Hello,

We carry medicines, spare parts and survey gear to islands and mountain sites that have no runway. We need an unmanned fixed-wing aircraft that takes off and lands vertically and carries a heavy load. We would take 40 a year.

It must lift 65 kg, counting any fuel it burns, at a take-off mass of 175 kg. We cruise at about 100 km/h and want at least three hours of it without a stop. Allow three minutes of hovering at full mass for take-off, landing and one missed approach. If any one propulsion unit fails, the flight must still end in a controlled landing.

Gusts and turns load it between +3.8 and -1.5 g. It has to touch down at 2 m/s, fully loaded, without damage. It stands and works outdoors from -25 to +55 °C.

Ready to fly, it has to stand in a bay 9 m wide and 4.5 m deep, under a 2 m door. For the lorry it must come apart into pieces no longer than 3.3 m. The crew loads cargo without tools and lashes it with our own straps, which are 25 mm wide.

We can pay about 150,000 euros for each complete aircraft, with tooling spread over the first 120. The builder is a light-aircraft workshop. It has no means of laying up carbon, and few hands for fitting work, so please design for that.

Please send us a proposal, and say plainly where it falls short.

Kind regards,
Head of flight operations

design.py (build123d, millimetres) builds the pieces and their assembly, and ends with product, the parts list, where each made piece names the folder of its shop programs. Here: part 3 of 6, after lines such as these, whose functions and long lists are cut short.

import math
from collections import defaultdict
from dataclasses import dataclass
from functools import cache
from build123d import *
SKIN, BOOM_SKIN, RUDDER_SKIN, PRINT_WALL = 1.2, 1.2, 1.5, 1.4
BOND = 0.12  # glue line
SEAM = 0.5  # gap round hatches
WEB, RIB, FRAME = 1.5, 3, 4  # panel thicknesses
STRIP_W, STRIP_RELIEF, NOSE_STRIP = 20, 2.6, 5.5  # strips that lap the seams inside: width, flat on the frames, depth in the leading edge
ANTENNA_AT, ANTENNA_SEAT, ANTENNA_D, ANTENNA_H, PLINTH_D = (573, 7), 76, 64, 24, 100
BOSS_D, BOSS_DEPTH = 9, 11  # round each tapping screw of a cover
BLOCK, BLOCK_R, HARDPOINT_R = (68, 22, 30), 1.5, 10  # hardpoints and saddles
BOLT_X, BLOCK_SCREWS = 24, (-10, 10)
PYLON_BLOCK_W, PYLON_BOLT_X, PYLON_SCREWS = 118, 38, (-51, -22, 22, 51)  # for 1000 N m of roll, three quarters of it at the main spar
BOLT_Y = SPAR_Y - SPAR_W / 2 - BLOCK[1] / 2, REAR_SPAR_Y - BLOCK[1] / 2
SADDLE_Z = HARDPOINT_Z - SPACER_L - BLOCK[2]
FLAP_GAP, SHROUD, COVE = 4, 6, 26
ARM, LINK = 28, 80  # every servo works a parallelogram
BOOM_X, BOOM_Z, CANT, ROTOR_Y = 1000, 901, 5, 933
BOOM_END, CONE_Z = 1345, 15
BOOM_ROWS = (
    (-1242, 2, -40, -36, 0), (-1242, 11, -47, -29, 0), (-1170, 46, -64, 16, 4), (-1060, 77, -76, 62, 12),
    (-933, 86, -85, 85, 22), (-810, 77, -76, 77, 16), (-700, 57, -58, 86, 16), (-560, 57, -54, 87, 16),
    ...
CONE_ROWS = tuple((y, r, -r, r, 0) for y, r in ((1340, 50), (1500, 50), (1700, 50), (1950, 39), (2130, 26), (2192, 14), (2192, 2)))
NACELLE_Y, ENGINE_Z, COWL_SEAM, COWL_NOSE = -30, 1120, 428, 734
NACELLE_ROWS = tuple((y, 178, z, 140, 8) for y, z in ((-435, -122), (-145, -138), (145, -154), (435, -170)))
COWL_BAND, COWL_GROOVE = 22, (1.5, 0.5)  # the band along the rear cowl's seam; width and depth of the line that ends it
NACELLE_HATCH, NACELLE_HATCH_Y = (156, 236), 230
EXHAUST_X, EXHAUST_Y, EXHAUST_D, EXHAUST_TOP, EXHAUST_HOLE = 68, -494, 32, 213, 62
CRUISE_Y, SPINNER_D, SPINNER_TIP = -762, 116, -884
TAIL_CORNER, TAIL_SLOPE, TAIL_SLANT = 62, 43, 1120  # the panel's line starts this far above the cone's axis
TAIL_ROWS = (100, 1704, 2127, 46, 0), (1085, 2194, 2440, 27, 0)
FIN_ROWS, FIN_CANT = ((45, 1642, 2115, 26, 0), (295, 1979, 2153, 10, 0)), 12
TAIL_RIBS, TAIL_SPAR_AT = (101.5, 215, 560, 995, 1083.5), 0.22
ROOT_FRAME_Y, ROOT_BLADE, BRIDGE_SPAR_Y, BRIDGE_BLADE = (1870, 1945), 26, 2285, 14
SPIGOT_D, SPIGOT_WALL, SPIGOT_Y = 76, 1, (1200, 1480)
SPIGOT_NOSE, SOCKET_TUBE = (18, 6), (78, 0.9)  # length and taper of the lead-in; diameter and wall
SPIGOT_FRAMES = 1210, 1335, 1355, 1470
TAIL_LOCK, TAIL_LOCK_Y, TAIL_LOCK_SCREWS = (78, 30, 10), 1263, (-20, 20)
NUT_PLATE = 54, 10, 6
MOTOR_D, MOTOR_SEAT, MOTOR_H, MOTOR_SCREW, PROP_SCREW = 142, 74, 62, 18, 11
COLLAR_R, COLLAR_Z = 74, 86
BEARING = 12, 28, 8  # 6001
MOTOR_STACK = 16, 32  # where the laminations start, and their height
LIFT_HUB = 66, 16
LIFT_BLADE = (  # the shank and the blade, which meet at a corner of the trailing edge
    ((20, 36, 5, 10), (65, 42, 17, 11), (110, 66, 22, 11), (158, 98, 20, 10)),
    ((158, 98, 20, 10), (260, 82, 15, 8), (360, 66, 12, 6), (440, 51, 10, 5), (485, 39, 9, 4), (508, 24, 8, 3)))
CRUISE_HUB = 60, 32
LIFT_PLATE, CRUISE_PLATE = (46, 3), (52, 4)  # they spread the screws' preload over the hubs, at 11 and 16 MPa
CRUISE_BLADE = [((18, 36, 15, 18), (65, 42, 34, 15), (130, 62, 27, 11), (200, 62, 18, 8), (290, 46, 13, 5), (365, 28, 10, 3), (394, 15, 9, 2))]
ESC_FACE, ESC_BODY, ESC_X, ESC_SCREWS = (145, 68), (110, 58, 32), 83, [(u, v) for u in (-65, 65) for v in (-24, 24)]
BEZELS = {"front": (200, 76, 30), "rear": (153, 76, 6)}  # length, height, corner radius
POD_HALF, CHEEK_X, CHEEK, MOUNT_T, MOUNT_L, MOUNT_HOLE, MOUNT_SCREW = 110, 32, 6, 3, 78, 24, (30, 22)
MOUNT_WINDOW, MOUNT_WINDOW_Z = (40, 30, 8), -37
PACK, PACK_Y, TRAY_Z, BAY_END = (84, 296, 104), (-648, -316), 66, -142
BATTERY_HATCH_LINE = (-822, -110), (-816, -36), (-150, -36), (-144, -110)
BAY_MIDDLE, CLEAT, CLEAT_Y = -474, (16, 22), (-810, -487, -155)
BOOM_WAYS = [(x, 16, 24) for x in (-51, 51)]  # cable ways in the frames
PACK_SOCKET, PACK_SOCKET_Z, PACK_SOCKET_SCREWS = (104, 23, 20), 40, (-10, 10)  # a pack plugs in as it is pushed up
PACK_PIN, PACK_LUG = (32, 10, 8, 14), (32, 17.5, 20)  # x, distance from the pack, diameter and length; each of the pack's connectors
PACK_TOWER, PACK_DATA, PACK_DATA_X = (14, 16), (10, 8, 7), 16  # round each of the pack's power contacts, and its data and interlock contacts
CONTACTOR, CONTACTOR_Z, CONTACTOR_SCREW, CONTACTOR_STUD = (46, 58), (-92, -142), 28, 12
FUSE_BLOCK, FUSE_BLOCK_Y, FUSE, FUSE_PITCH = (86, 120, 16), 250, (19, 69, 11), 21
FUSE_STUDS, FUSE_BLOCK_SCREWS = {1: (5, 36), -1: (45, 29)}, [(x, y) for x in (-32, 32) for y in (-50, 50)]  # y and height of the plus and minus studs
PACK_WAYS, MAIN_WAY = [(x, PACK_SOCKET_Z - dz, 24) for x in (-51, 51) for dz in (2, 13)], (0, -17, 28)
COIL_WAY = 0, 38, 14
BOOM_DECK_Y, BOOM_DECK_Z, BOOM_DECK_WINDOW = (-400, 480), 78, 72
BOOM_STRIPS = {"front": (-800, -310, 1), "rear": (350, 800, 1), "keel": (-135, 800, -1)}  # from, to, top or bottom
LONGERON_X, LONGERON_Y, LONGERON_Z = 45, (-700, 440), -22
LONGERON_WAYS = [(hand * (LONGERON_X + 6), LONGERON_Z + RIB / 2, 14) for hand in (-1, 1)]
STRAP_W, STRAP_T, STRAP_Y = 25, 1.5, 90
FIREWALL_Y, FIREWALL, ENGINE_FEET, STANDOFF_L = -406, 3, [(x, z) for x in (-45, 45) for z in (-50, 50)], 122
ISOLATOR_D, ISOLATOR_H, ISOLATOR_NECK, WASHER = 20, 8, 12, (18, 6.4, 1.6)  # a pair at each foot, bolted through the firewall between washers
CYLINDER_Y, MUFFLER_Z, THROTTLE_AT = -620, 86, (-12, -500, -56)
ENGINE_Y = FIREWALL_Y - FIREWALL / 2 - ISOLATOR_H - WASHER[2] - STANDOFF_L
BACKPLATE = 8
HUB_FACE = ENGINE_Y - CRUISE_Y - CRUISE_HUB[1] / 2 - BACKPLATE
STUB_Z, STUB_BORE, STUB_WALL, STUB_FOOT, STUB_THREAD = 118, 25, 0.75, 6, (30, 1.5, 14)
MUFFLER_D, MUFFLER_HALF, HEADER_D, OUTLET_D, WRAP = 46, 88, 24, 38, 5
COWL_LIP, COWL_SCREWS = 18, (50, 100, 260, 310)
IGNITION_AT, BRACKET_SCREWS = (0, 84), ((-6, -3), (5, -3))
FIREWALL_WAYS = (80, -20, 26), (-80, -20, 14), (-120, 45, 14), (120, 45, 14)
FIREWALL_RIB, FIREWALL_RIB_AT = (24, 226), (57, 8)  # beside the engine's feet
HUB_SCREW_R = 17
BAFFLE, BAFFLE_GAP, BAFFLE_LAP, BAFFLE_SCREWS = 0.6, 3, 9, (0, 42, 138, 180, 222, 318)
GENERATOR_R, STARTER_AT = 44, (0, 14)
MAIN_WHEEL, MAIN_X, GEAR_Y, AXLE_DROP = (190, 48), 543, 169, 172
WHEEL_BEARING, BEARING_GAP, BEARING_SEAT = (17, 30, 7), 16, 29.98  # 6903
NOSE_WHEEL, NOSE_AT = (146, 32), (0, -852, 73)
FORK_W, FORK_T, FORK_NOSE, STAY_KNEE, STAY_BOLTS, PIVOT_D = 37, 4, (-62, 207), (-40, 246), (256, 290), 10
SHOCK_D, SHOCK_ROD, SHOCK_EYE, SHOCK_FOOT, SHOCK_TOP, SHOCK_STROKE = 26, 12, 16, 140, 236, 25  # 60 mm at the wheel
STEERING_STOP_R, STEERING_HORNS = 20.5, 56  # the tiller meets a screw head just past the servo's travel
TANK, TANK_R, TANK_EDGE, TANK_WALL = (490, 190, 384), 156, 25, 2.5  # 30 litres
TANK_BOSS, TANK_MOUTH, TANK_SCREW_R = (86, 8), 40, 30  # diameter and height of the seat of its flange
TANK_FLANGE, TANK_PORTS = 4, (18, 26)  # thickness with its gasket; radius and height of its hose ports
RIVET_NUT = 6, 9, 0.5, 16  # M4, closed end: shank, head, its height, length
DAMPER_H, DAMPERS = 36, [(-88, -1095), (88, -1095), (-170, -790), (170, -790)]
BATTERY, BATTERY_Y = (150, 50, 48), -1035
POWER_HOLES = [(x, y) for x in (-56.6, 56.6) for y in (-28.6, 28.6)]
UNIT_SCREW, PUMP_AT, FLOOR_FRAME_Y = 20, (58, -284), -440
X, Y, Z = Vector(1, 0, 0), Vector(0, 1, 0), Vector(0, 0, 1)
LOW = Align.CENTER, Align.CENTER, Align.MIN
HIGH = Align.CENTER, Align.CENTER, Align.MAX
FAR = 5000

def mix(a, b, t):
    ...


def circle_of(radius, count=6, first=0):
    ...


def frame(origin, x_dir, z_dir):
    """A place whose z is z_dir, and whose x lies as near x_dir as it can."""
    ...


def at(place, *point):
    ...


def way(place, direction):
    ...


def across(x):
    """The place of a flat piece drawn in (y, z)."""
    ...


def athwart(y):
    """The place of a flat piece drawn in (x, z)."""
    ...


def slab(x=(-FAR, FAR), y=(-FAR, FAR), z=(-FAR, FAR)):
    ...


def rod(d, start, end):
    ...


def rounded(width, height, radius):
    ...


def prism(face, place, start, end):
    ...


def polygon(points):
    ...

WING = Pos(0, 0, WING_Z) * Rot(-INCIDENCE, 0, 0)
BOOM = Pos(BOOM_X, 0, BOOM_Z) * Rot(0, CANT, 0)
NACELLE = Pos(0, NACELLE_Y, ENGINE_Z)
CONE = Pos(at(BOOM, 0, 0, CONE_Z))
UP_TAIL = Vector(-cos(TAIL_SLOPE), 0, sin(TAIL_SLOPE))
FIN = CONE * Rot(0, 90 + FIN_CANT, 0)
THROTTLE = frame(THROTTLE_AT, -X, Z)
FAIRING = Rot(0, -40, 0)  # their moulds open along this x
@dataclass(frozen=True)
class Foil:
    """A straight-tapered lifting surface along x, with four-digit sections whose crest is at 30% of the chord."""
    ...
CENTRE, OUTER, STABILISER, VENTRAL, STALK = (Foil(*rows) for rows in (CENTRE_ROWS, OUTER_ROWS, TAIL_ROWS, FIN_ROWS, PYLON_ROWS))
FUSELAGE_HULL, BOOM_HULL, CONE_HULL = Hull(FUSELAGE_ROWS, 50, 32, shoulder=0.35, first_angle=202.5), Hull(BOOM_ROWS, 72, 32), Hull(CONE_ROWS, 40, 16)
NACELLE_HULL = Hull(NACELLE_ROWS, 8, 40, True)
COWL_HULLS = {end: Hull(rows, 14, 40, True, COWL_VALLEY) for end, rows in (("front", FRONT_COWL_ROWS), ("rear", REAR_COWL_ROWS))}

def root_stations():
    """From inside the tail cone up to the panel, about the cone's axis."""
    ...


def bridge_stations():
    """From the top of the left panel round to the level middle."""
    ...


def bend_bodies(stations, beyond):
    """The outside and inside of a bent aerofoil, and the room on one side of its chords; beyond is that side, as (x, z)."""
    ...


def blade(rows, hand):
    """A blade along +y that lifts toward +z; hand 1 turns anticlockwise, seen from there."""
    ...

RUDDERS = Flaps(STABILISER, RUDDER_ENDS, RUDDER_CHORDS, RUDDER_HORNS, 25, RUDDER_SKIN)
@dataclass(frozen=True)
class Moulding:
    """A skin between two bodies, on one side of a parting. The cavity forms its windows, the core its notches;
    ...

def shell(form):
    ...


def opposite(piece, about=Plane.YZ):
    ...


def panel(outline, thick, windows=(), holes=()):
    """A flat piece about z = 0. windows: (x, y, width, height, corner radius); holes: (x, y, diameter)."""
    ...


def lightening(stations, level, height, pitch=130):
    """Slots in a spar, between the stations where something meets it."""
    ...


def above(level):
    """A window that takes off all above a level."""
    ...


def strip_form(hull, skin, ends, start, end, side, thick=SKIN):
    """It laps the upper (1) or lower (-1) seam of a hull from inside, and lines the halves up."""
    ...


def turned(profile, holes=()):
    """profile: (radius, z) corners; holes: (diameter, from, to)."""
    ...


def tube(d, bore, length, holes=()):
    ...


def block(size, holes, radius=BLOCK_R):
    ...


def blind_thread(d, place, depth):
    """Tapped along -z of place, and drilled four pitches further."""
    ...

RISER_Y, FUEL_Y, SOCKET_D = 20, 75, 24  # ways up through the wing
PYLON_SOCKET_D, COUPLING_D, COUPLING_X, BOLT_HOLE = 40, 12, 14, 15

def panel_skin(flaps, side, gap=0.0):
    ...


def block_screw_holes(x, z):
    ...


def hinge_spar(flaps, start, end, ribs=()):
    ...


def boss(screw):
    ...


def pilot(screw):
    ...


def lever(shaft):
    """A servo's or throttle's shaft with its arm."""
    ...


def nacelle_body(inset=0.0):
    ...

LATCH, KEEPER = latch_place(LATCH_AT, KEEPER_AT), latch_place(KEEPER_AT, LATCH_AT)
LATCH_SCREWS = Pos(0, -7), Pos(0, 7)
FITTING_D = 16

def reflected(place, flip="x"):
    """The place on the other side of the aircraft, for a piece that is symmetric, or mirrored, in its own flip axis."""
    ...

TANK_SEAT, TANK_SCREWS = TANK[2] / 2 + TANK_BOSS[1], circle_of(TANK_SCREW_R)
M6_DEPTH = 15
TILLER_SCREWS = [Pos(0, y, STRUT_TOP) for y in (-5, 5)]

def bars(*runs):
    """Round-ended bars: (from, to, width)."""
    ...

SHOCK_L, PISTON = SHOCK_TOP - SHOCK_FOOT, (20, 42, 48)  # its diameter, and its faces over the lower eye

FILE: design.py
def fork_travel():
    """Degrees, until the shock absorber bottoms."""
    foot, top = (math.dist(FORK_NOSE, (0, z)) for z in (SHOCK_FOOT, SHOCK_TOP))
    out, home = (math.acos((foot ** 2 + top ** 2 - length ** 2) / (2 * foot * top)) for length in (SHOCK_L, SHOCK_L - SHOCK_STROKE))
    return math.floor(100 * math.degrees(out - home)) / 100


def make_steering_tiller():
    with BuildSketch() as outline:
        Circle(15)
        add(bars(((0, 0), (-ARM, 0), 10), *(((0, 0), circle_of(STEERING_STOP_R, 1, hand * STEERING_HORNS)[0], 8) for hand in (-1, 1))))
    return panel(outline.sketch, RIB, holes=[(-ARM, 0, 3), *((0, screw.position.Y, 4.2) for screw in TILLER_SCREWS)])


def wheel(d, width):
    inner = (WHEEL_BEARING[1] / 2 - 1.5, BEARING_GAP / 2), (BEARING_SEAT / 2, BEARING_GAP / 2), (BEARING_SEAT / 2, width / 2), (d / 2, width / 2)
    with BuildPart() as part:
        with BuildSketch(Plane.XZ) as section:
            Polygon(*[(r, -z) for r, z in inner], *reversed(inner), align=None)
            fillet(section.vertices().group_by(Axis.X)[-1], width / 5)
        revolve(axis=Axis.Z)
    return part.part


def make_main_wheel():
    return wheel(*MAIN_WHEEL)


def make_nose_wheel():
    return wheel(*NOSE_WHEEL)


def make_wheel_bearing_inner():
    return tube(21.2, WHEEL_BEARING[0], WHEEL_BEARING[2])


def make_wheel_bearing_outer():
    return tube(WHEEL_BEARING[1], 21.7, WHEEL_BEARING[2])


# ---------------------------------------------------------------- nacelle and engines

ENDS = {"front": Rot(0, 0, 0), "rear": Rot(0, 0, 180)}


def cowl_screws(end):
    return [NACELLE_HULL.on(at(ENDS[end], 0, COWL_LIP / 2 - COWL_SEAM, 0).Y, angle) for angle in COWL_SCREWS]


def nacelle_access(end):
    y = at(ENDS[end], 0, -NACELLE_HATCH_Y, 0).Y
    screws = [NACELLE_HULL.on(y + hand * (NACELLE_HATCH[1] / 2 - 7), angle) for hand in (-1, 1) for angle in (-16, 16)]
    return nacelle_body, Pos(0, y, 60), NACELLE_HATCH, screws


def nacelle_form():
    wing = CENTRE.body((-10, 0, 400), -BOND).moved(NACELLE.inverse() * WING)
    hatches = [prism(rounded(*NACELLE_HATCH, 14), nacelle_access(end)[1], 0, 200) for end in ENDS]
    throat = prism(rounded(PYLON_BLOCK_W + 2, 268, 2), Pos(0, 2 - NACELLE_Y), -300, -90)
    ends = slab(y=(-FAR, -COWL_SEAM)), slab(y=(COWL_SEAM, FAR))
    return Moulding(nacelle_body(), nacelle_body(SKIN), "+X", ends, (wing, *hatches, throat), tuple((screw, 3.4) for end in ENDS for screw in cowl_screws(end)[:2]))


@cache
def make_nacelle_half_left():
    return shell(nacelle_form())


def firewall(end):
    bracket = [at(THROTTLE, x, 0, z) for x, z in BRACKET_SCREWS]
    holes = [(x, z, ISOLATOR_NECK + 0.1) for x, z in ENGINE_FEET] + [(p.X, p.Z, 3.4) for p in bracket]
    holes += [(x + dx, z, 3.4) for x, z in (IGNITION_AT, STARTER_AT) for dx in (-UNIT_SCREW, UNIT_SCREW)] + list(FIREWALL_WAYS)
    return panel(NACELLE_HULL.outline(ENDS[end] * athwart(FIREWALL_Y), FIREWALL, SKIN + BOND), FIREWALL, holes=holes)


def make_firewall_rib():
    return panel(Face.make_rect(*FIREWALL_RIB), RIB)


INLET = (58, 56), (76, -20), (143, -2), (116, 42)
CHINS = {  # y, width, height, and its bottom over the cowl's: the front one lets the cooling air out, the rear one scoops it in beside the pylon
    "front": ((-610, 170, 90, 14), (-COWL_SEAM, 250, 90, -22)),
    "rear": ((-610, 170, 90, 14), (-COWL_SEAM, 304, 120, -28))}


def baffle_outline(end, inset=0):
    """It passes the cowl's lip and its bosses."""
    with BuildSketch() as outline:
        add(COWL_HULLS[end].outline(athwart(CYLINDER_Y), BAFFLE, 4 + inset))
        add(NACELLE_HULL.outline(ENDS[end] * athwart(COWL_LIP / 2 - COWL_SEAM), COWL_LIP, BOSS_DEPTH + 1 + inset), mode=Mode.INTERSECT)
    return outline.sketch


def baffle_screws(end):
    hull = COWL_HULLS[end]
    spots = [hull.point(hull.find(CYLINDER_Y), angle, BAFFLE_LAP + 1) for angle in BAFFLE_SCREWS]
    return [frame((round(p.X), CYLINDER_Y + BAFFLE / 2, round(p.Z)), X, Y) for p in spots]


def baffle(end):
    """It shuts the cowl round the cylinders, so that the air has to go between their fins."""
    gap = 2 * BAFFLE_GAP
    windows = [(0, 0, 256 + gap, 54 + gap, 3), (0, 0, 304 + gap, 20 + gap, 3)]
    windows += [window for hand in (-1, 1) for window in ((hand * 89, 0, 67 + gap, 80 + gap, 3), (hand * EXHAUST_X, 47, 30 + gap, 52 + gap, 3))]
    return panel(baffle_outline(end), BAFFLE, windows, [(0, 0, 78 + gap), *((screw.position.X, screw.position.Z, 3.4) for screw in baffle_screws(end))])

def cowl(end):
    hull, seam = COWL_HULLS[end], -COWL_SEAM - SEAM

    def chin(inset):
        wires = [rounded(width - 2 * inset, height - 2 * inset, 36 - inset).outer_wire().moved(athwart(y + inset) * Pos(0, hull.row(hull.find(y))[2] + height / 2 + over))
                 for y, width, height, over in CHINS[end]]
        return Solid.make_loft(wires, ruled=True)

    def rim(y, thick, inset):
        return NACELLE_HULL.outline(ENDS[end] * athwart(y + thick / 2), thick, inset)

    with BuildPart() as part:
        add(hull.body().fuse(chin(0)))
        add(hull.body(PRINT_WALL, 2 - COWL_NOSE, -410).fuse(chin(PRINT_WALL)), mode=Mode.SUBTRACT)
        add(slab(y=(seam, FAR)), mode=Mode.SUBTRACT)
        for y, thick, inset in ((seam - 3, 3, PRINT_WALL / 2), (seam, COWL_LIP, SKIN + BOND)):
            with BuildSketch(Plane(athwart(y))):
                add(rim(y, thick, inset))
                add(rim(seam, COWL_LIP, 4), mode=Mode.SUBTRACT)
            extrude(amount=thick, dir=Y)
        with BuildSketch(Plane(athwart(-COWL_NOSE - 1))) as inlets:
            Polygon(*INLET, align=None)
            fillet(inlets.vertices(), 11)
            mirror(about=Plane.YZ)
            Circle(32)
        extrude(amount=30, dir=Y, mode=Mode.SUBTRACT)
        add([rod(EXHAUST_HOLE, (x, EXHAUST_Y, 60), (x, EXHAUST_Y, 200)) for x in (-EXHAUST_X, EXHAUST_X)], mode=Mode.SUBTRACT)
        if end == "rear":
            with BuildSketch(Plane(athwart(seam - COWL_BAND))):
                with Locations((0, NACELLE_ROWS[0][2])):
                    Rectangle(FAR, FAR, align=(Align.CENTER, Align.MIN))
                add(hull.outline(athwart(seam - COWL_BAND), *COWL_GROOVE), mode=Mode.SUBTRACT)
            extrude(amount=COWL_GROOVE[0] / 2, both=True, mode=Mode.SUBTRACT)
        with BuildSketch(Plane(athwart(CYLINDER_Y - BAFFLE / 2))):
            add(hull.outline(athwart(CYLINDER_Y - BAFFLE / 2 - 1), 2, PRINT_WALL / 4))
            add(baffle_outline(end, BAFFLE_LAP), mode=Mode.SUBTRACT)
        extrude(amount=2)
        add([boss(ENDS[end] * screw) for screw in cowl_screws(end)] + [boss(screw * Pos(0, 0, 2.5 - BAFFLE)) for screw in baffle_screws(end)])
        add([pilot(screw) for screw in (*(ENDS[end] * screw for screw in cowl_screws(end)), *baffle_screws(end))], mode=Mode.SUBTRACT)
    return part.part


STANDOFF_D, STANDOFF_TAPS = 14, [Pos(0, 0, STANDOFF_L), Rot(180, 0, 0)]
STUB = [(STUB_BORE / 2, -STUB_THREAD[2]), (STUB_THREAD[0] / 2 - 1, -STUB_THREAD[2]), (STUB_THREAD[0] / 2, 1 - STUB_THREAD[2]), (STUB_THREAD[0] / 2, 0),
        (EXHAUST_D / 2, 0), (EXHAUST_D / 2, EXHAUST_TOP - STUB_Z), (EXHAUST_D / 2 - STUB_WALL, EXHAUST_TOP - STUB_Z),
        (EXHAUST_D / 2 - STUB_WALL, STUB_FOOT), (STUB_BORE / 2, STUB_FOOT)]
LOCK_WIRE_R = (STUB_BORE + EXHAUST_D) / 4  # a chord through the foot, which stays 1 clear of the gas
LOCK_WIRE_HOLES = [(1.5, (hand * LOCK_WIRE_R, 9, STUB_FOOT / 2), (hand * LOCK_WIRE_R, -9, STUB_FOOT / 2)) for hand in (-1, 1)]
SPINNER_SEAT = SPINNER_D / 2 - 1.5
BACKPLATE_PROFILE = [(5.05, BACKPLATE), (SPINNER_SEAT - 0.55, BACKPLATE), (SPINNER_SEAT - 0.05, BACKPLATE - 0.5), (SPINNER_SEAT - 0.05, 1), (SPINNER_D / 2, 1), (SPINNER_D / 2, 0), (5.05, 0)]
SPINNER_SCREWS = [Rot(0, 0, angle) * frame((SPINNER_SEAT - 0.05, 0, 4.5), Z, X) for angle in (0, 180)]


BACKPLATE_HOLES = [(d, (x, y, BACKPLATE), (x, y, 0)) for d, spots in ((5.5, circle_of(HUB_SCREW_R)), (25, circle_of(39, first=30)), (13, circle_of(46, 2, 60) + circle_of(46, 2, 120))) for x, y in spots]


def make_engine_standoff():
    with BuildPart() as part:
        Cylinder(STANDOFF_D / 2, STANDOFF_L, align=LOW)
        add([blind_thread(6, place, M6_DEPTH) for place in STANDOFF_TAPS], mode=Mode.SUBTRACT)
    return part.part


def make_exhaust_stub():
    return turned(STUB, LOCK_WIRE_HOLES)


def make_spinner_backplate():
    with BuildPart() as part:
        add(turned(BACKPLATE_PROFILE, BACKPLATE_HOLES))
        add([blind_thread(3, place, 9) for place in SPINNER_SCREWS], mode=Mode.SUBTRACT)
    return part.part


def make_spinner():
    length = ENGINE_Y - HUB_FACE - SPINNER_TIP
    with BuildPart() as part:
        with BuildSketch(Plane.XZ):
            for inset, mode in ((0, Mode.ADD), (SPINNER_D / 2 - SPINNER_SEAT, Mode.SUBTRACT)):
                radius, tip = SPINNER_D / 2 - inset, (5 - inset, length - 2 * inset)
                with BuildLine():
                    Polyline(tip, (0, tip[1]), (0, 1.4), (radius, 1.4), (radius, 12))
                    TangentArc((radius, 12), tip, tangent=(0, 1))
                make_face(mode=mode)
        revolve(axis=Axis.Z)
        with BuildSketch(Plane.XZ):
            RectangleRounded(46, 2 * (BACKPLATE + CRUISE_HUB[1] + 3), 6)
        extrude(amount=SPINNER_D, both=True, mode=Mode.SUBTRACT)
        add([rod(3.4, at(screw, -Z), at(screw, Z * 3)) for screw in SPINNER_SCREWS], mode=Mode.SUBTRACT)
    return part.part


def propeller(hub, rows, hand, screws, d):
    with BuildPart() as part:
        Cylinder(hub[0] / 2, hub[1])
        for run in rows:
            with PolarLocations(0, 2):
                add(blade(run, hand))
        add([rod(size, (x, y, -40), (x, y, 40)) for size, spots in ((10.1, [(0, 0)]), (d, screws)) for x, y in spots], mode=Mode.SUBTRACT)
    return part.part


def square_of(half):
    return [(x, y) for x in (-half, half) for y in (-half, half)]


def clamp_plate(size, screws, d):
    return panel(Face(Wire.make_circle(size[0] / 2)), size[1], holes=[(0, 0, 10.5), *((x, y, d) for x, y in screws)])


def make_cruise_clamp_plate():
    return clamp_plate(CRUISE_PLATE, circle_of(HUB_SCREW_R), 5.3)


def make_lift_clamp_plate():
    return clamp_plate(LIFT_PLATE, square_of(PROP_SCREW), 4.3)


def make_cruise_propeller():
    return propeller(CRUISE_HUB, CRUISE_BLADE, 1, circle_of(HUB_SCREW_R), 5.5)


ENGINE = athwart(ENGINE_Y)  # z runs forward from its feet, y up
CYLINDER_Z = ENGINE_Y - CYLINDER_Y
CARBURETTOR = THROTTLE * Pos(0, LINK, 0)


def make_engine_crankcase():
    carburettor = ENGINE.inverse() * CARBURETTOR
    with BuildPart() as part:
        with BuildSketch():
            add(bars((ENGINE_FEET[0], ENGINE_FEET[3], 22), (ENGINE_FEET[1], ENGINE_FEET[2], 22)))
            with Locations(*ENGINE_FEET):
                Circle(3.3, mode=Mode.SUBTRACT)
        extrude(amount=8)
        with BuildSketch(Plane.XZ):  # starter-generator, case and nose
            Polygon((0, -34), (GENERATOR_R, -34), (GENERATOR_R, -4), (34, -4), (34, 30), (39, 40), (39, 120), (24, 140), (20, HUB_FACE - 26), (0, HUB_FACE - 26), align=None)
        revolve(axis=Axis.Z)
        fins = [point for x in range(56, 128, 8) for point in ((x, 27), (x, 40), (x + 2.5, 40), (x + 2.5, 27))]
        for hand in (-1, 1):
            with BuildSketch(Plane.XY.offset(CYLINDER_Z)):
                Polygon(*[(hand * x, r) for x, r in ((20, 0), (20, 27), *fins, (128, 27), (128, 10), (152, 10), (152, 0))], align=None)
            revolve(axis=Axis((0, 0, CYLINDER_Z), X))
            with Locations((hand * EXHAUST_X, 32, CYLINDER_Z)):
                Box(30, 22, 44)
        add(slab((-32, 2), (-16, 22), (-15, 26)).moved(carburettor))
        add([rod(6.06, X * -21, X * 3).moved(carburettor), rod(10.2, X * -23.1, X * -19.9).moved(carburettor)], mode=Mode.SUBTRACT)
        add([rod(20.06, Z * 20, Z * HUB_FACE), rod(64, Z * (CYLINDER_Z - 25.1), Z * (CYLINDER_Z + 25.1))], mode=Mode.SUBTRACT)
    return part.part


def make_engine_crankshaft():
    webs = [(10, CYLINDER_Z - 25), (30, CYLINDER_Z - 25), (30, CYLINDER_Z + 25), (10, CYLINDER_Z + 25)]
    hub = [(10, HUB_FACE - 24), (24, HUB_FACE - 24), (24, HUB_FACE), (5, HUB_FACE), (5, HUB_FACE + 34), (0, HUB_FACE + 34)]
    return turned([(0, 21), (10, 21), *webs, *hub], [(5, (x, y, HUB_FACE), (x, y, HUB_FACE - 16)) for x, y in circle_of(HUB_SCREW_R)])


MUFFLER_AT = ENGINE_Y - EXHAUST_Y


def muffler_can(grow=0.0):
    return rod(MUFFLER_D + 2 * grow, *((hand * (MUFFLER_HALF + grow), MUFFLER_Z, MUFFLER_AT) for hand in (-1, 1)))


def header(x, grow=0.0, start=0.0):
    ends = (x, 58, CYLINDER_Z - 12), (x, MUFFLER_Z - 4, MUFFLER_AT)
    return rod(HEADER_D + 2 * grow, mix(*ends, start), ends[1])


def outlet(x, d, start, end=STUB_Z):
    return rod(d, (x, start, MUFFLER_AT), (x, end, MUFFLER_AT))


def make_engine_muffler():
    with BuildPart() as part:
        add(muffler_can())
        for x in (-EXHAUST_X, EXHAUST_X):
            with Locations((x, 58, CYLINDER_Z)):
                Box(30, 30, 44)
            add(header(x))
        add(muffler_can(-1.5), mode=Mode.SUBTRACT)
        for x in (-EXHAUST_X, EXHAUST_X):
            add(outlet(x, OUTLET_D, MUFFLER_Z + 11))
            add([header(x, -1.5), outlet(x, STUB_THREAD[0], MUFFLER_Z), outlet(x, STUB_THREAD[0] + 1, STUB_Z - 3)], mode=Mode.SUBTRACT)
    return part.part


def make_exhaust_wrap():
    """It lags the muffler and its headers: 400 C inside, about 140 C on its foil face."""
    with BuildPart() as part:
        add([muffler_can(WRAP), *(header(x, WRAP, 0.2) for x in (-EXHAUST_X, EXHAUST_X))])
        add(muffler_can(), mode=Mode.SUBTRACT)
        for x in (-EXHAUST_X, EXHAUST_X):
            add([header(x), outlet(x, OUTLET_D + 0.4, MUFFLER_Z + 11)], mode=Mode.SUBTRACT)
    return part.part


def make_engine_throttle():
    return lever(20)


def make_rubber_mount():
    """The steel sleeves of a pair meet inside the firewall."""
    bore, neck, rim = WASHER[1] / 2, ISOLATOR_NECK / 2, ISOLATOR_D / 2
    return turned([(bore, -FIREWALL / 2), (neck, -FIREWALL / 2), (neck, 0), (rim, 0), (rim, ISOLATOR_H), (bore, ISOLATOR_H)])


# ---------------------------------------------------------------- booms

PODS = {"front": -ROTOR_Y, "rear": ROTOR_Y}
WING_ON_BOOM = BOOM.inverse() * WING * Pos(BOOM_X, 0, 0)
BOOM_ROOM = BOOM_ROWS[0][0] + 5


def boom_body(inset):
    collars = [rod(2 * (COLLAR_R - inset), (0, y, -COLLAR_Z - 5 - inset), (0, y, COLLAR_Z + 5 + inset)) for y in PODS.values()]
    return BOOM_HULL.body(inset, BOOM_ROOM if inset else None).fuse(*collars)


def battery_prism(grow):
    outline = polygon(BATTERY_HATCH_LINE)
    return prism(Face(outline.outer_wire().offset_2d(grow)) if grow else outline, across(0), -200, 200)


@cache
def boom_form(outboard):
    """Both halves are drawn on the +x side of the boom's middle."""
    stations = BOOM_X - 200, BOOM_X + 200
    (a, b, _, _), (c, d, _, _) = (CENTRE.row(x) for x in stations)
    over = prism(polygon([(stations[0], a - 1), (stations[1], c - 1), (stations[1], d + 1), (stations[0], b + 1)]), Pos(), -2.5, 200)
    wing = over.fuse(CENTRE.body(stations, -SEAM).cut(slab(z=(0, FAR)), slab(y=(d - 1, FAR)))).moved(BOOM.inverse() * WING)
    bolt = WING_ON_BOOM * frame((BOLT_X if outboard else -BOLT_X, BOLT_Y[1], -164), X, -Z)
    if not outboard:
        wing, bolt = wing.mirror(Plane.YZ), reflected(bolt)
    windows = [slab(y=(BOOM_END - SEAM, FAR)), battery_prism(0)]
    windows += [slab(y=(y - 90, y + 90), z=(hand * COLLAR_Z, hand * FAR)) for y in PODS.values() for hand in (-1, 1)]
    openings = [(y, 0, *BEZELS[pod]) for pod, y in PODS.items()] + [(TAIL_LOCK_Y, CONE_Z, *TAIL_LOCK[:2], 4)]
    windows += [prism(rounded(length + 2 * BOND, height + 2 * BOND, radius), across(0) * Pos(y, z), -10, 200) for y, z, length, height, radius in openings]
    return Moulding(boom_body(0), boom_body(BOOM_SKIN), "+X", (*windows, *[wing] * (not outboard)), (wing,) * outboard, ((bolt, 16),))


def boom_bay_body(inset):
    return BOOM_HULL.body(inset, -850 - inset, -120 + inset, 24)


def boom_strip_form(which):
    return strip_form(BOOM_HULL, BOOM_SKIN, [BOOM_ROOM], *BOOM_STRIPS[which])


def make_boom_front_strip():
    return shell(boom_strip_form("front"))


def make_boom_rear_strip():
    return shell(boom_strip_form("rear"))


def make_boom_keel_strip():
    return shell(boom_strip_form("keel"))


BATTERY_HATCH_SCREWS = [BOOM_HULL.on(y, 180) for y in CLEAT_Y]
INSERT = 5, 4, 8  # heat-set, M4


def battery_hatch_form():
    return Moulding(boom_bay_body(0), boom_bay_body(BOOM_SKIN), "-Z", holes=tuple((screw, 4.5) for screw in BATTERY_HATCH_SCREWS), parting=battery_prism(-SEAM))


def make_battery_hatch():
    return shell(battery_hatch_form())


def cleat(k):
    seat = Pos(-BATTERY_HATCH_SCREWS[k].position) * BATTERY_HATCH_SCREWS[k]
    with BuildPart() as part:
        Box(*CLEAT, 28)
        add(boom_bay_body(BOOM_SKIN + 0.04).translate(-BATTERY_HATCH_SCREWS[k].position), mode=Mode.INTERSECT)
        add(rod(INSERT[0], at(seat, Z * -20), at(seat, Z)), mode=Mode.SUBTRACT)
    return part.part


def boom_outline(place):
    return BOOM_HULL.outline(place, FRAME, BOOM_SKIN + BOND)


POD_FRAMES = [y + hand * POD_HALF for y in PODS.values() for hand in (-1, 1)]
CHEEK_H, CHEEK_TAB = 62, 40
SADDLE_FRAMES = [WING_ON_BOOM * athwart(y + (BLOCK[1] + FRAME) / 2) for y in BOLT_Y]
PRECHARGE_Z = -100


def pod_frame(k):
    tabs = [(hand * CHEEK_X, 0, CHEEK + 0.2, CHEEK_TAB + 0.2, 0) for hand in (-1, 1)]
    return panel(boom_outline(athwart(POD_FRAMES[k])), FRAME, [*tabs, (0, 0, 42, 110, 18)], BOOM_WAYS if k in (1, 2) else [])


def socket_holes():
    return BOOM_WAYS + LONGERON_WAYS + PACK_WAYS + [(x, PACK_SOCKET_Z, 3.4) for x in PACK_SOCKET_SCREWS]


def make_battery_frame():
    return panel(boom_outline(athwart(BAY_MIDDLE)), FRAME, [above(TRAY_Z), (0, -4, 54, 52, 12)], socket_holes())


def make_bay_end_frame():
    return panel(boom_outline(athwart(BAY_END)), FRAME, [above(BOOM_DECK_Z), (0, -4, 54, 52, 12)], socket_holes())


def saddle_frame(k):
    place = SADDLE_FRAMES[k]
    ways = [(*tuple(at(place.inverse(), x, BOLT_Y[k], z))[:2], d) for x, z, d in BOOM_WAYS + LONGERON_WAYS + (PACK_WAYS if k == 0 else [MAIN_WAY, COIL_WAY])]
    units = [(hand * x, z, d) for hand in (-1, 1) for x, z, d in ([(UNIT_SCREW, PRECHARGE_Z, 3.4)] if k else [(CONTACTOR_SCREW, z, 4.5) for z in CONTACTOR_Z])]
    keel = BOOM_HULL.point(BOOM_HULL.find(BOLT_Y[k]), 180, BOOM_SKIN + STRIP_RELIEF).Z
    with BuildSketch() as outline:
        add(polygon([tuple(at(place.inverse(), x, BOLT_Y[k] + BLOCK[1] / 2, z))[:2] for x, z in ((-90, keel), (90, keel), (90, BOOM_DECK_Z - BOND), (-90, BOOM_DECK_Z - BOND))]))
        with Locations((0, SADDLE_Z)):
            Rectangle(BLOCK[0], 2 * BLOCK[2])
        add(boom_outline(place), mode=Mode.INTERSECT)
    return panel(outline.sketch, FRAME, holes=block_screw_holes(0, SADDLE_Z) + ways + units)


def cone_ring(bore):
    return panel(CONE_HULL.outline(athwart(SPIGOT_FRAMES[-1]), FRAME, BOOM_SKIN + BOND), FRAME, holes=[(0, 0, bore + 0.2)])


SOCKET_L = SPIGOT_FRAMES[1] - SPIGOT_FRAMES[0] + FRAME


def lock_holes(d, start):
    return [(4.5, *((hand * r, 0, TAIL_LOCK_Y + dy - start) for r in (d / 2, d / 2 - 4))) for hand in (-1, 1) for dy in TAIL_LOCK_SCREWS]


SOCKET_HOLES = lock_holes(SOCKET_TUBE[0], SPIGOT_FRAMES[0] - FRAME / 2)


def make_tail_socket():
    return tube(SOCKET_TUBE[0], SOCKET_TUBE[0] - 2 * SOCKET_TUBE[1], SOCKET_L, SOCKET_HOLES)


def make_boom_deck():
    """It closes the boom under the wing, holds the edges of the cut-out, and is the upper flange of the beam."""
    saddles = [at(place, 0, SADDLE_Z + BLOCK[2] / 2, (BLOCK[1] - FRAME) / 2) for place in SADDLE_FRAMES]
    windows = [(round(p.X), round(p.Y), BLOCK[0] + 4, BLOCK[1] + 14, 3) for p in saddles]
    bays = (BOOM_DECK_Y[0], BAY_END), (saddles[0].Y + 16, saddles[1].Y - 16), (saddles[1].Y + 16, BOOM_DECK_Y[1])
    for bay, pitch in zip(bays, (110, 65, 105)):
        windows += [(0, round(y), BOOM_DECK_WINDOW, round(length) + 14, 18) for y, _, length, _, _ in lightening(bay, 0, 0, pitch)]
    return panel(BOOM_HULL.deck(*BOOM_DECK_Y, BOOM_DECK_Z, WEB, BOOM_SKIN + BOND), WEB, windows)


def make_battery_tray():
    outline = BOOM_HULL.deck(POD_FRAMES[1] + FRAME / 2, BAY_END - FRAME / 2, TRAY_Z, RIB, BOOM_SKIN + BOND)
    notches = [(hand * (PACK[0] / 2 + 19), y + dy, 40, STRAP_W + 3, 2) for hand in (-1, 1) for y in PACK_Y for dy in (-STRAP_Y, STRAP_Y)]
    return panel(outline, RIB, notches + [(0, y, 50, 140, 18) for y in PACK_Y])


def make_boom_longeron():
    """The lower flange of the beam, past the battery hatch and the wing's cut-out."""
    return panel(BOOM_HULL.deck(*LONGERON_Y, LONGERON_Z, RIB, BOOM_SKIN + BOND / 2), RIB, [(LONGERON_X - FAR / 2, 0, FAR, FAR, 0)])


def make_motor_cheek():
    with BuildSketch() as outline:
        Rectangle(2 * POD_HALF - FRAME, CHEEK_H)
        Rectangle(2 * POD_HALF + FRAME, CHEEK_TAB)
    windows = [(-70, 0, 58, 50, 10), (70, 0, 58, 50, 10), (0, 0, 38, 50, 10)]
    return panel(outline.sketch, CHEEK, windows, [(u * MOUNT_SCREW[0], v * MOUNT_SCREW[1], 5) for u, v in square_of(1)])


MOUNT_HALF, MOUNT_LEG, MOUNT_BEND = CHEEK_X + CHEEK / 2 + 0.03, MOTOR_SEAT - MOUNT_SCREW[1] + 10, 4


def make_motor_mount():
    with BuildPart() as part:
        with BuildSketch(Plane.XZ):
            with Locations((0, -MOUNT_LEG)):
                RectangleRounded(2 * (MOUNT_HALF + MOUNT_T), 2 * MOUNT_LEG, MOUNT_BEND + MOUNT_T)
                RectangleRounded(2 * MOUNT_HALF, 2 * (MOUNT_LEG - MOUNT_T), MOUNT_BEND, mode=Mode.SUBTRACT)
                Rectangle(FAR, FAR, align=(Align.CENTER, Align.MAX), mode=Mode.SUBTRACT)
        extrude(amount=MOUNT_L / 2, both=True)
        Hole(MOUNT_HOLE / 2)
        with Locations(*square_of(MOTOR_SCREW)):
            Hole(2.75)
        with BuildSketch(Plane.YZ):
            with Locations(*[(hand * MOUNT_SCREW[0], MOUNT_SCREW[1] - MOTOR_SEAT) for hand in (-1, 1)]):
                Circle(2.75)
            with Locations((0, MOUNT_WINDOW_Z)):
                RectangleRounded(*MOUNT_WINDOW)
        extrude(amount=MOTOR_D, both=True, mode=Mode.SUBTRACT)
    return part.part


def bezel(pod):
    """z points out of the boom, from the controller's face."""
    with BuildPart() as part:
        with BuildSketch():
            RectangleRounded(*BEZELS[pod])
            RectangleRounded(ESC_BODY[0] + 2, ESC_BODY[1] + 2, 2, mode=Mode.SUBTRACT)
            with Locations(*ESC_SCREWS):
                Circle(1.15, mode=Mode.SUBTRACT)
        extrude(amount=-14)
        with BuildSketch():
            RectangleRounded(ESC_FACE[0] + 0.6, ESC_FACE[1] + 0.6, 3)
        extrude(amount=-3, mode=Mode.SUBTRACT)
        with BuildSketch(Plane.XZ):
            Polygon((ESC_FACE[0] / 2 + 5, 0), (ESC_FACE[0] / 2 + 35, -6), (ESC_FACE[0] / 2 + 35, 0), align=None)
            mirror(about=Plane.YZ)
        extrude(amount=ESC_FACE[1], both=True, mode=Mode.SUBTRACT)
        with BuildSketch(Plane.XY.offset(-7)):
            RectangleRounded(*BEZELS[pod])
            offset(amount=-PRINT_WALL)
            Rectangle(ESC_BODY[0] + 16, BEZELS[pod][1], mode=Mode.SUBTRACT)
            with Locations(*ESC_SCREWS):
                Circle(BOSS_D / 2, mode=Mode.SUBTRACT)
        extrude(amount=-7, mode=Mode.SUBTRACT)
    return part.part


def make_motor_controller():
    with BuildPart() as part:
        with BuildSketch():
            RectangleRounded(*ESC_FACE, 3)
            with Locations(*ESC_SCREWS):
                Circle(1.7, mode=Mode.SUBTRACT)
        extrude(amount=-3)
        Box(*ESC_BODY[:2], ESC_BODY[2] + 3, align=HIGH)
        with GridLocations(12, 0, 8, 1):
            Box(4, ESC_FACE[1], 3, align=LOW)
    return part.part


MOTOR_BEARINGS = 2, 36


def make_lift_motor_stator():
    with BuildPart() as part:
        Cylinder(34, 10, align=LOW)
        Cylinder(18, 44, align=LOW)
        with BuildSketch(Plane.XY.offset(MOTOR_STACK[0])):
            Circle(49.5)
            Circle(44, mode=Mode.SUBTRACT)
            with PolarLocations(31, 6):
                Rectangle(30, 5)
            with PolarLocations(56, 24):  # wound teeth
                Rectangle(15.4, 11)
        extrude(amount=MOTOR_STACK[1])
        add([rod(24, Z * 0, Z * 44), rod(BEARING[1], Z * 0, Z * 10), rod(BEARING[1], Z * MOTOR_BEARINGS[1], Z * 46)], mode=Mode.SUBTRACT)
        add([rod(5, (x, y, 0), (x, y, 10)) for x, y in square_of(MOTOR_SCREW)], mode=Mode.SUBTRACT)
    return part.part


def make_lift_motor_bearing():
    return tube(BEARING[1], BEARING[0] + 0.06, BEARING[2])


def make_lift_motor_rotor():
    rim = MOTOR_D / 2
    with BuildPart() as part:
        with BuildSketch(Plane.XZ):
            Polygon((0, 0.5), (8, 0.5), (8, 1.9), (6, 1.9), (6, 44.1), (8, 44.1), (8, 50), (rim - 3.5, 50), (rim - 3.5, 14), (rim, 14), (rim, 40), (rim - 1, 41),
                    (rim, 42), (rim, 51), (rim - 4, 54), (27, 56), (25, MOTOR_H), (5, MOTOR_H), (5, MOTOR_H + 8), (0, MOTOR_H + 8), align=None)
        revolve(axis=Axis.Z)
        with BuildSketch(Plane.XY.offset(MOTOR_STACK[0])), PolarLocations(rim - 4.7, 28):  # magnets
            Rectangle(3.6, 12)
        extrude(amount=MOTOR_STACK[1])
        with BuildSketch(Plane.XY.offset(49)), PolarLocations(47, 6):
            Trapezoid(42, 24, 62, rotation=90)
        extrude(amount=10, mode=Mode.SUBTRACT)
        add([rod(4, (x, y, MOTOR_H), (x, y, 50)) for x, y in square_of(PROP_SCREW)], mode=Mode.SUBTRACT)
    return part.part


@cache
def make_lift_propeller_ccw():
    return propeller(LIFT_HUB, LIFT_BLADE, 1, square_of(PROP_SCREW), 4.5)


def make_lift_propeller_cw():
    return opposite(make_lift_propeller_ccw())


def make_lift_battery():
    """Its contacts are sockets, sunk in insulating towers, and dead until the interlock closes."""
    with BuildPart() as part:
        with BuildSketch(Plane.XZ), Locations((0, -PACK[2] / 2)):
            RectangleRounded(PACK[0], PACK[2], 5)
        extrude(amount=PACK[1] / 2, both=True)
        with Locations((0, PACK[1] / 2, PACK_SOCKET_Z - PACK_SOCKET[2] / 2 - SEAM - TRAY_Z)):
            with GridLocations(PACK[0] - PACK_LUG[0], 0, 2, 1):
                Box(*PACK_LUG, align=(Align.CENTER, Align.MIN, Align.MAX))
            with Locations((0, PACK_PIN[1])):
                with GridLocations(2 * PACK_DATA_X, 0, 2, 1):
                    Box(*PACK_DATA, align=LOW)
                    with GridLocations(2.5, 0, 3, 1):
                        Cylinder(0.55, PACK_DATA[2], align=LOW, mode=Mode.SUBTRACT)
                with GridLocations(2 * PACK_PIN[0], 0, 2, 1):
                    Cylinder(PACK_TOWER[0] / 2, PACK_TOWER[1], align=LOW)
                    Cylinder(PACK_PIN[2] / 2 + 0.02, PACK_TOWER[1], align=LOW, mode=Mode.SUBTRACT)
    return part.part


def make_pack_socket():
    """Its back is at y = 0. The pins have insulated tips, and end inside their wells."""
    y, depth = PACK_Y[1] + PACK[1] / 2 + PACK_PIN[1] - BAY_END + FRAME / 2, PACK_TOWER[1] + 1
    with BuildPart() as part:
        Box(*PACK_SOCKET, align=(Align.CENTER, Align.MAX, Align.CENTER))
        with Locations(Pos(0, y, -PACK_SOCKET[2] / 2) * Rot(180, 0, 0)):
            with GridLocations(2 * PACK_DATA_X, 0, 2, 1):
                Box(PACK_DATA[0] + 0.6, PACK_DATA[1] + 0.6, PACK_DATA[2], align=HIGH, mode=Mode.SUBTRACT)
                with Locations((0, 0, -PACK_DATA[2])), GridLocations(2.5, 0, 3, 1):
                    Cylinder(0.5, PACK_DATA[2] - 2, align=LOW)
            with GridLocations(2 * PACK_PIN[0], 0, 2, 1):
                CounterSinkHole(PACK_TOWER[0] / 2 + 0.2, PACK_TOWER[0] / 2 + 1.5, depth, 90)
                with Locations((0, 0, -depth)):
                    Cylinder(PACK_PIN[2] / 2, PACK_PIN[3], align=LOW)
        add([rod(3, (x, 0, 0), (x, -8, 0)) for x in PACK_SOCKET_SCREWS], mode=Mode.SUBTRACT)
    return part.part


def strap(width, height, radius):
    with BuildPart() as part:
        with BuildSketch():
            RectangleRounded(width + 2 * STRAP_T, height + 2 * STRAP_T, radius + STRAP_T)
            RectangleRounded(width, height, radius, mode=Mode.SUBTRACT)
        extrude(amount=STRAP_W / 2, both=True)
    return part.part


def make_pack_strap():
    return strap(PACK[0], PACK[2] + RIB, 1)


def make_tank_strap():
    return strap(TANK[0], TANK[2] + RIB, TANK_R - 1)


def make_battery_strap():
    return strap(2 * BATTERY[1], BATTERY[2] + RIB, 0.5)


# ---------------------------------------------------------------- tail

@cache
def make_tail_outer_skin_right():
    return shell(panel_skin(RUDDERS, 1))


@cache
def make_tail_inner_skin_right():
    return shell(panel_skin(RUDDERS, -1))


def cone_form():
    top = slab((-ROOT_BLADE / 2 - 7, ROOT_BLADE / 2 + 7), (ROOT_FRAME_Y[0] - 3, ROOT_FRAME_Y[1] + 3), (10, FAR))
    bottom = slab((-19, 19), (ROOT_FRAME_Y[1] - 2.2, ROOT_FRAME_Y[1] + 2.2), (-FAR, -10))
    return Moulding(CONE_HULL.body(), CONE_HULL.body(BOOM_SKIN, None, CONE_ROWS[-1][0] - 5), "+X", (slab(y=(-FAR, BOOM_END)),), (top, bottom))


@cache
def make_tail_cone_half_left():
    return shell(cone_form())


def fin_form():
    room = Foil(*((x, nose + 8, tail - 20, thick - 2 * SKIN - 0.4, 0) for x, nose, tail, thick, _ in FIN_ROWS))
    tip = FIN_ROWS[1][0]
    return Moulding(VENTRAL.body((10, tip), 0, 2), room.body((8, tip - 2), 0, 2), "+Z", notches=(CONE_HULL.body(-BOND),))


@cache
def make_fin_half_left():
    return shell(fin_form())


def make_fin_half_right():
    return opposite(make_fin_half_left(), Plane.XY)


SPIGOT_HOLES = lock_holes(SPIGOT_D, SPIGOT_Y[0])
TAIL_LOCK_POCKET = 56, 17, 7, 5.5  # length, width, depth, corner radius


def make_tail_spigot():
    return tube(SPIGOT_D, SPIGOT_D - 2 * SPIGOT_WALL, SPIGOT_Y[1] - SPIGOT_Y[0], SPIGOT_HOLES)


def make_spigot_cap():
    """Its taper leads the spigot into the socket."""
    (length, taper), rim, plug, hole = SPIGOT_NOSE, SPIGOT_D / 2 - 0.2, SPIGOT_D / 2 - SPIGOT_WALL - BOND, SOCKET_D / 2 + 0.1
    inside = [(hole, length - RIB), (rim - taper - 2, length - RIB), (plug - 2, 0), (plug - 2, -8)]
    return turned([(plug, -8), (plug, 0), (rim, 0), (rim - taper, length), (hole, length), *inside])


def make_nut_plate():
    return panel(rounded(*NUT_PLATE[:2], 2), NUT_PLATE[2], holes=[(x, 0, 4) for x in TAIL_LOCK_SCREWS])


def make_tail_lock():
    with BuildPart() as part:
        with BuildSketch():
            RectangleRounded(*TAIL_LOCK[:2], 4)
            with Locations(*[(x, 0) for x in TAIL_LOCK_SCREWS]):
                Circle(2.25, mode=Mode.SUBTRACT)
        extrude(amount=TAIL_LOCK[2])
        with BuildSketch(Plane.XY.offset(TAIL_LOCK[2])):
            RectangleRounded(*TAIL_LOCK_POCKET[:2], TAIL_LOCK_POCKET[3])
        extrude(amount=-TAIL_LOCK_POCKET[2], mode=Mode.SUBTRACT)
    return part.part


def band(stations, before, after, width):
    """A strip that follows a bend, in (x, z), and runs on straight at both ends."""
    places = [place for _, place in stations]
    places = [places[0] * Pos(-before, 0, 0), *places, places[-1] * Pos(after, 0, 0)]
    one, other = ([Vector(p.X, p.Z) for p in (at(place, 0, 0, hand * width / 2) for place in places)][::hand] for hand in (1, -1))
    edges = []
    for run, following in ((one, other), (other, one)):
        edges += [Edge.make_line(*run[:2]), Edge.make_spline(run[1:-1]), Edge.make_line(*run[-2:]), Edge.make_line(run[-1], following[0])]
    return Face(Wire(edges))


def root_frame(k):
    y = ROOT_FRAME_Y[k]
    with BuildSketch() as outline:
        add(CONE_HULL.outline(athwart(y), FRAME, BOOM_SKIN + BOND))
        add(band(root_stations(), 5, TAIL_RIBS[1] - TAIL_ROWS[0][0] + 6, ROOT_BLADE))
        if k:
            edge = [(x, VENTRAL.z(x, y + FRAME, 1) - SKIN - 0.7) for x in (25, 90, 150)]
            corners = [at(CONE.inverse() * FIN, x, 0, z) for x, z in edge + [(x, -z) for x, z in reversed(edge)]]
            add(polygon([(p.X, p.Z) for p in corners]))
    blade = [Z * TAIL_CORNER + UP_TAIL * reach for reach in range(124, TAIL_RIBS[1] - 10, 19)]
    return panel(outline.sketch, FRAME, holes=[(0, 0, 46), *((p.X, p.Z, 14) for p in blade)])


def tail_spar_y(x):
    nose, tail, _, _ = STABILISER.row(x)
    return nose + TAIL_SPAR_AT * (tail - nose)


TAIL_SPAR = Pos(0, tail_spar_y(0)) * Rot(0, 0, math.degrees(math.atan(tail_spar_y(1) - tail_spar_y(0)))) * athwart(0)


def make_tail_spar():
    return panel(STABILISER.web(TAIL_SPAR, TAIL_RIBS[0], TAIL_RIBS[-1], RIB), RIB)


def make_tail_rear_spar():
    return hinge_spar(RUDDERS, TAIL_RIBS[0], TAIL_RIBS[-1])


def tail_way(k):
    return sum(ROOT_FRAME_Y) / 2 if k < 2 else tail_spar_y(TAIL_RIBS[k]) + 25


def tail_rib(k):
    x = TAIL_RIBS[k]
    blades = [(y, 0, FRAME + 0.2, ROOT_BLADE + 0.2, 0) for y in ROOT_FRAME_Y] if k < 2 else [(BRIDGE_SPAR_Y, 0, FRAME + 0.2, BRIDGE_BLADE + 0.2, 0)] * (k > 2)
    start = tail_spar_y(x + RIB / 2) + RIB / 2 / way(TAIL_SPAR, X).X
    return panel(STABILISER.rib(x, start, RUDDERS.spar_y(x, -1)), RIB, blades, [(tail_way(k), 0, 16)] * (k < 3))

def closing_x(flaps, k):
    return flaps.ends[2 * k] + (2 * k - 1) * (FLAP_GAP + RIB / 2)


def closing_rib(flaps, k):
    x = closing_x(flaps, k)
    return panel(flaps.foil.rib(x, flaps.spar_y(x, 1)), RIB)


def into_panel(place, x, *runs):
    """Sections of the tail panel beyond the end of a bend."""
    return [(STABILISER.row(x + run), place * Pos(run, 0, 0)) for run in runs]


def fairing_form(outboard):
    stations, back = root_stations(), FAIRING.inverse()
    (row, start), (_, end) = stations[0], stations[-1]
    stations = [(mix(row, stations[1][0], -1), start * Pos(-18, 0, 0)), *stations, *into_panel(end, TAIL_ROWS[0][0], 30, 60)]
    outer, inner, parting = bend_bodies([(row, back * place) for row, place in stations], X * (400 if outboard else -400))
    cuts = slab((0, 300), z=(-60, 60)).moved(back * end), CONE_HULL.body(-BOND).moved(back * Rot(0, -80, 0))
    return Moulding(outer, inner, "+X" if outboard else "-X", parting=parting, **{"notches" if outboard else "windows": cuts})


def bridge_form(upper):
    stations = bridge_stations()
    (_, start), (row, end) = stations[0], stations[-1]
    half = [*into_panel(start, TAIL_ROWS[1][0], -36, -18), *stations, *((row, end * Pos(end.position.X * k / 15, 0, 0)) for k in range(2, 15, 2))]
    outer, inner, parting = bend_bodies(half + [(row, reflected(place)) for row, place in reversed(half)], Y * (400 if upper else -400))
    beyond = slab((-100, 0), z=(-30, 30)).moved(start)
    return Moulding(outer, inner, "+Z" if upper else "-Z", parting=parting, **{"notches" if upper else "windows": (beyond, beyond.mirror(Plane.YZ))})


def make_bridge_spar():
    stations = bridge_stations()
    half = band(stations, TAIL_ROWS[1][0] - TAIL_RIBS[3] + 6, stations[-1][1].position.X, BRIDGE_BLADE)
    return panel([half, half.mirror(Plane.YZ)], FRAME)


# ---------------------------------------------------------------- bought units

def unit(size, sockets=0):
    """A case with two M3 holes underneath and a row of keyed sockets on top."""
    with BuildPart() as part:
        with BuildSketch():
            RectangleRounded(*size[:2], 4)
        extrude(amount=size[2])
        chamfer(part.edges().group_by(Axis.Z)[-1], 1.5)
        if sockets:
            with Locations((0, 0, size[2])), GridLocations(0, size[1] / (sockets + 0.5), 1, sockets):
                Box(size[0] / 2, 7, 4, align=LOW)
        add([rod(3, (0, y, 0), (0, y, 8)) for y in (-UNIT_SCREW, UNIT_SCREW)], mode=Mode.SUBTRACT)
    return part.part


def make_autopilot():
    return unit((45, 94, 30), 5)


def make_radio_modem():
    return unit((38, 62, 16), 2)


def make_servo_power_hub():
    return unit((54, 94, 20), 5)


def make_auxiliary_converter():
    return unit((46, 62, 16), 2)


def make_ignition_module():
    return unit((44, 70, 26), 2)


def make_starter_controller():
    return unit((46, 68, 22), 3)


def make_fuel_pump():
    return unit((28, 66, 28), 1)


def make_boom_contactor():
    with BuildPart() as part:
        Cylinder(CONTACTOR[0] / 2, CONTACTOR[1], align=LOW)
        with BuildSketch():
            SlotCenterToCenter(2 * CONTACTOR_SCREW, 12)
            with GridLocations(2 * CONTACTOR_SCREW, 0, 2, 1):
                Circle(2, mode=Mode.SUBTRACT)
        extrude(amount=9)
        with Locations((0, 0, CONTACTOR[1])):
            Box(2, CONTACTOR[0] - 6, 16, align=LOW)
            with GridLocations(2 * CONTACTOR_STUD, 0, 2, 1):
                Cylinder(6, 14, align=LOW)
    return part.part


def make_precharge_unit():
    return unit((22, 52, 16), 2)


def make_boom_fuse():
    """Four bolt-down fuses on a plus bar, and a minus bar behind them: a stud for every cable."""
    with BuildPart() as part:
        add(block(FUSE_BLOCK, [(4, (x, y, 0), (x, y, 11)) for x, y in FUSE_BLOCK_SCREWS]))
        with Locations((0, 0, FUSE_BLOCK[2])), GridLocations(FUSE_PITCH, 0, 4, 1):
            with Locations((0, FUSE_STUDS[1][0] + 9 - FUSE[1] / 2)):
                Box(*FUSE, align=LOW)
            for y, height in FUSE_STUDS.values():
                with Locations((0, y)):
                    Cylinder(6, height - FUSE_BLOCK[2], align=LOW)
    return part.part


def make_fuse_shelf():
    return panel(rounded(2 * LONGERON_X + 14, FUSE_BLOCK[1], 3), RIB, [(0, 0, 60, 76, 14)], [(x, y, 4.5) for x, y in FUSE_BLOCK_SCREWS])


def make_power_unit():
    with BuildPart() as part:
        with BuildSketch():
            RectangleRounded(107.2, 77.2, 3)
        extrude(amount=16)
        with BuildSketch(), Locations(*POWER_HOLES):
            RectangleRounded(8, 8, 2)
            Circle(1.65, mode=Mode.SUBTRACT)
        extrude(amount=2.5)
        with Locations((0, 0, 16)):
            with GridLocations(7, 0, 10, 1):
                Box(2.5, 70, 4.4, align=LOW)
            with GridLocations(90, 36, 2, 2):
                Box(8, 26, 4.4, align=LOW)
    return part.part


def make_avionics_battery():
    with BuildPart() as part:
        with BuildSketch(Plane.YZ), Locations((0, BATTERY[2] / 2)):
            RectangleRounded(*BATTERY[1:], 4)
        extrude(amount=BATTERY[0] / 2, both=True)
    return part.part


def make_satellite_antenna():
    with BuildPart() as part:
        Cylinder(ANTENNA_D / 2, ANTENNA_H, align=LOW)
        fillet(part.edges().sort_by(Axis.Z)[-1], 5)
        add([rod(3, (x, 0, 0), (x, 0, 8)) for x in (-UNIT_SCREW, UNIT_SCREW)], mode=Mode.SUBTRACT)
    return part.part


def fitting(head):
    """Through the skin, on an M16 x 1.5 neck."""
    return turned([(0, -22), (FITTING_D / 2, -22), (FITTING_D / 2, 0), *head, (0, head[-1][1])])


def make_stop_button():
    return fitting([(16, 0), (16, 2), (11, 2), (11, 6), (7, 6), (7, 11), (16, 11), (16, 17), (11, 21)])


def make_fuel_filler():
    return fitting([(16, 0), (16, 3), (12, 5), (12, 10)])


def make_fuel_vent():
    return fitting([(14, 0), (14, 2), (10, 4)])


def grommet(hole, grip):
    """The smaller lip goes through the hole."""
    neck, face = hole / 2, grip / 2
    lip, flange = (((neck - 2.5, face + 2), (neck, face + 2), (neck + rim, face + 0.8), (neck + rim, face), (neck, face)) for rim in (min(hole / 14, 1.5), 1.5))
    return turned([*((r, -z) for r, z in lip), *reversed(flange)])


def make_laser_altimeter():
    return fitting([(17, 0), (17, 18), (15, 20)])


def make_radio_aerial():
    return fitting([(18, 0), (18, 3), (12, 5), (5, 14), (3, 85)])


def make_pitot_probe():
    with BuildPart() as part:
        add(fitting([(12, 0), (12, 3), (6, 8), (6, 66)]))
        add(rod(8, (4, 0, 58), (-120, 0, 58)))
        add(rod(3, (0, 0, 58), (-120, 0, 58)), mode=Mode.SUBTRACT)
    return part.part


def make_tank_fitting():
    edge, rim, top, dip = TANK_BOSS[0] / 2 - 5, TANK_PORTS[0], TANK_PORTS[1] - TANK_BOSS[1] + 7, 12 - TANK[2] - TANK_BOSS[1]
    holes = [(d, (x, y, 0), (x, y, depth)) for d, depth in ((4.5, TANK_FLANGE), (RIVET_NUT[1] + 0.4, RIVET_NUT[2])) for x, y in TANK_SCREWS]
    return turned([(0, dip), (5, dip), (5, 0), (edge, 0), (edge, TANK_FLANGE), (rim, TANK_FLANGE), (rim, top), (0, top)], holes)


def make_rivet_nut():
    """As set, with its bulb behind the wall."""
    shank, head, height, length, grip = RIVET_NUT[0] / 2, RIVET_NUT[1] / 2, *RIVET_NUT[2:], TANK_WALL + 0.1
    outside = [(shank, -length), (shank, -grip - 1.2), (head, -grip - 1.2), (head, -grip), (shank, -grip), (shank, 0), (head, 0), (head, height)]
    return turned([(0, -length), *outside, (2, height), (2, 2 - length), (0, 2 - length)])


def make_loom_connector():
    return turned([(0, -20), (SOCKET_D / 2, -20), (SOCKET_D / 2, 0), (15, 0), (15, 2), (11, 2), (11, 22), (7, 28), (0, 28)])


def make_pylon_connector():
    radius = PYLON_SOCKET_D / 2
    return turned([(0, -20), (radius, -20), (radius, BOND), (radius + 3, BOND), (radius + 3, 2), (radius - 1, 2), (radius - 1, 28), (0, 28)])


def make_fuel_coupling():
    return turned([(0, -14), (COUPLING_D / 2, -14), (COUPLING_D / 2, 0), (9, 0), (9, 2), (7, 2), (7, 22), (3, 28), (0, 28)])


def make_bolt_plug():
    neck = BOLT_HOLE / 2
    return turned([(0, 0), (neck - 1.5, 0), (neck - 1.5, -4), (neck - 0.3, -4), (neck + 0.5, -SKIN - 0.7), (neck + 0.5, -SKIN - 0.1), (neck, -SKIN - 0.1), (neck, 0), (neck + 1.5, 0), (neck + 1, 0.8), (0, 0.8)])


def make_threaded_insert():
    return turned([(INSERT[1] / 2, -INSERT[2]), (INSERT[0] / 2, -INSERT[2]), (INSERT[0] / 2, 0), (INSERT[1] / 2, 0)])


def make_tip_lamp():
    return turned([(0, -12), (6, -12), (6, 0.4), (7.5, 0.4), (7.5, 3), (4, 7), (0, 8)])


def make_tray_damper():
    return turned([(2, 0), (9, 0), (9, 4), (6, DAMPER_H / 2), (9, DAMPER_H - 4), (9, DAMPER_H), (2, DAMPER_H), (2, DAMPER_H - 11), (0, DAMPER_H - 11), (0, 11), (2, 11)])


BOARD_SPACER = 13


def make_board_spacer():
    return hexagon(3, 5.5, BOARD_SPACER)


def latch_base(start, end):
    with BuildPart() as part:
        with BuildSketch(), Locations(((start + end) / 2, 0)):
            RectangleRounded(end - start, 32, 3)
        extrude(amount=6)
        with BuildSketch(Plane.XY.offset(2)):
            RectangleRounded(16, 24, 2)
        extrude(amount=4, mode=Mode.SUBTRACT)
        with Locations(*LATCH_SCREWS):
            Hole(1.7)
    return part.part


def make_latch_keeper():
    return latch_base(-18, 16)


def make_hatch_latch():
    return latch_base(-26, 24)


def make_latch_hook():
    keeper = LATCH.inverse() * KEEPER
    keeper = frame(keeper.position, -X, (way(keeper, Z).X, 0, way(keeper, Z).Z))
    with BuildPart() as part:
        add(slab((10, 24), (-10, 10), (6, 13)))
        add([slab((-20, 46), (-4, 4), (6.2, 8)).moved(keeper), slab((-20, -18), (-4, 4), (1, 8)).moved(keeper)])
    return part.part


def hexagon(d, flats, height, collar=0.0):
    with BuildPart() as part:
        with BuildSketch():
            RegularPolygon(flats / 2, 6, major_radius=False)
        extrude(amount=height)
        if collar:
            Cylinder(0.47 * flats, collar, align=LOW)
        Hole(d / 2)
    return part.part


CAP_HEADS = {3: (5.5, 2.5), 4: (7, 3), 5: (8.5, 4), 6: (10, 5), 8: (13, 6)}  # ISO 4762: diameter, key
BUTTON_HEADS = {3: (5.7, 2), 4: (7.6, 2.5)}  # ISO 7380
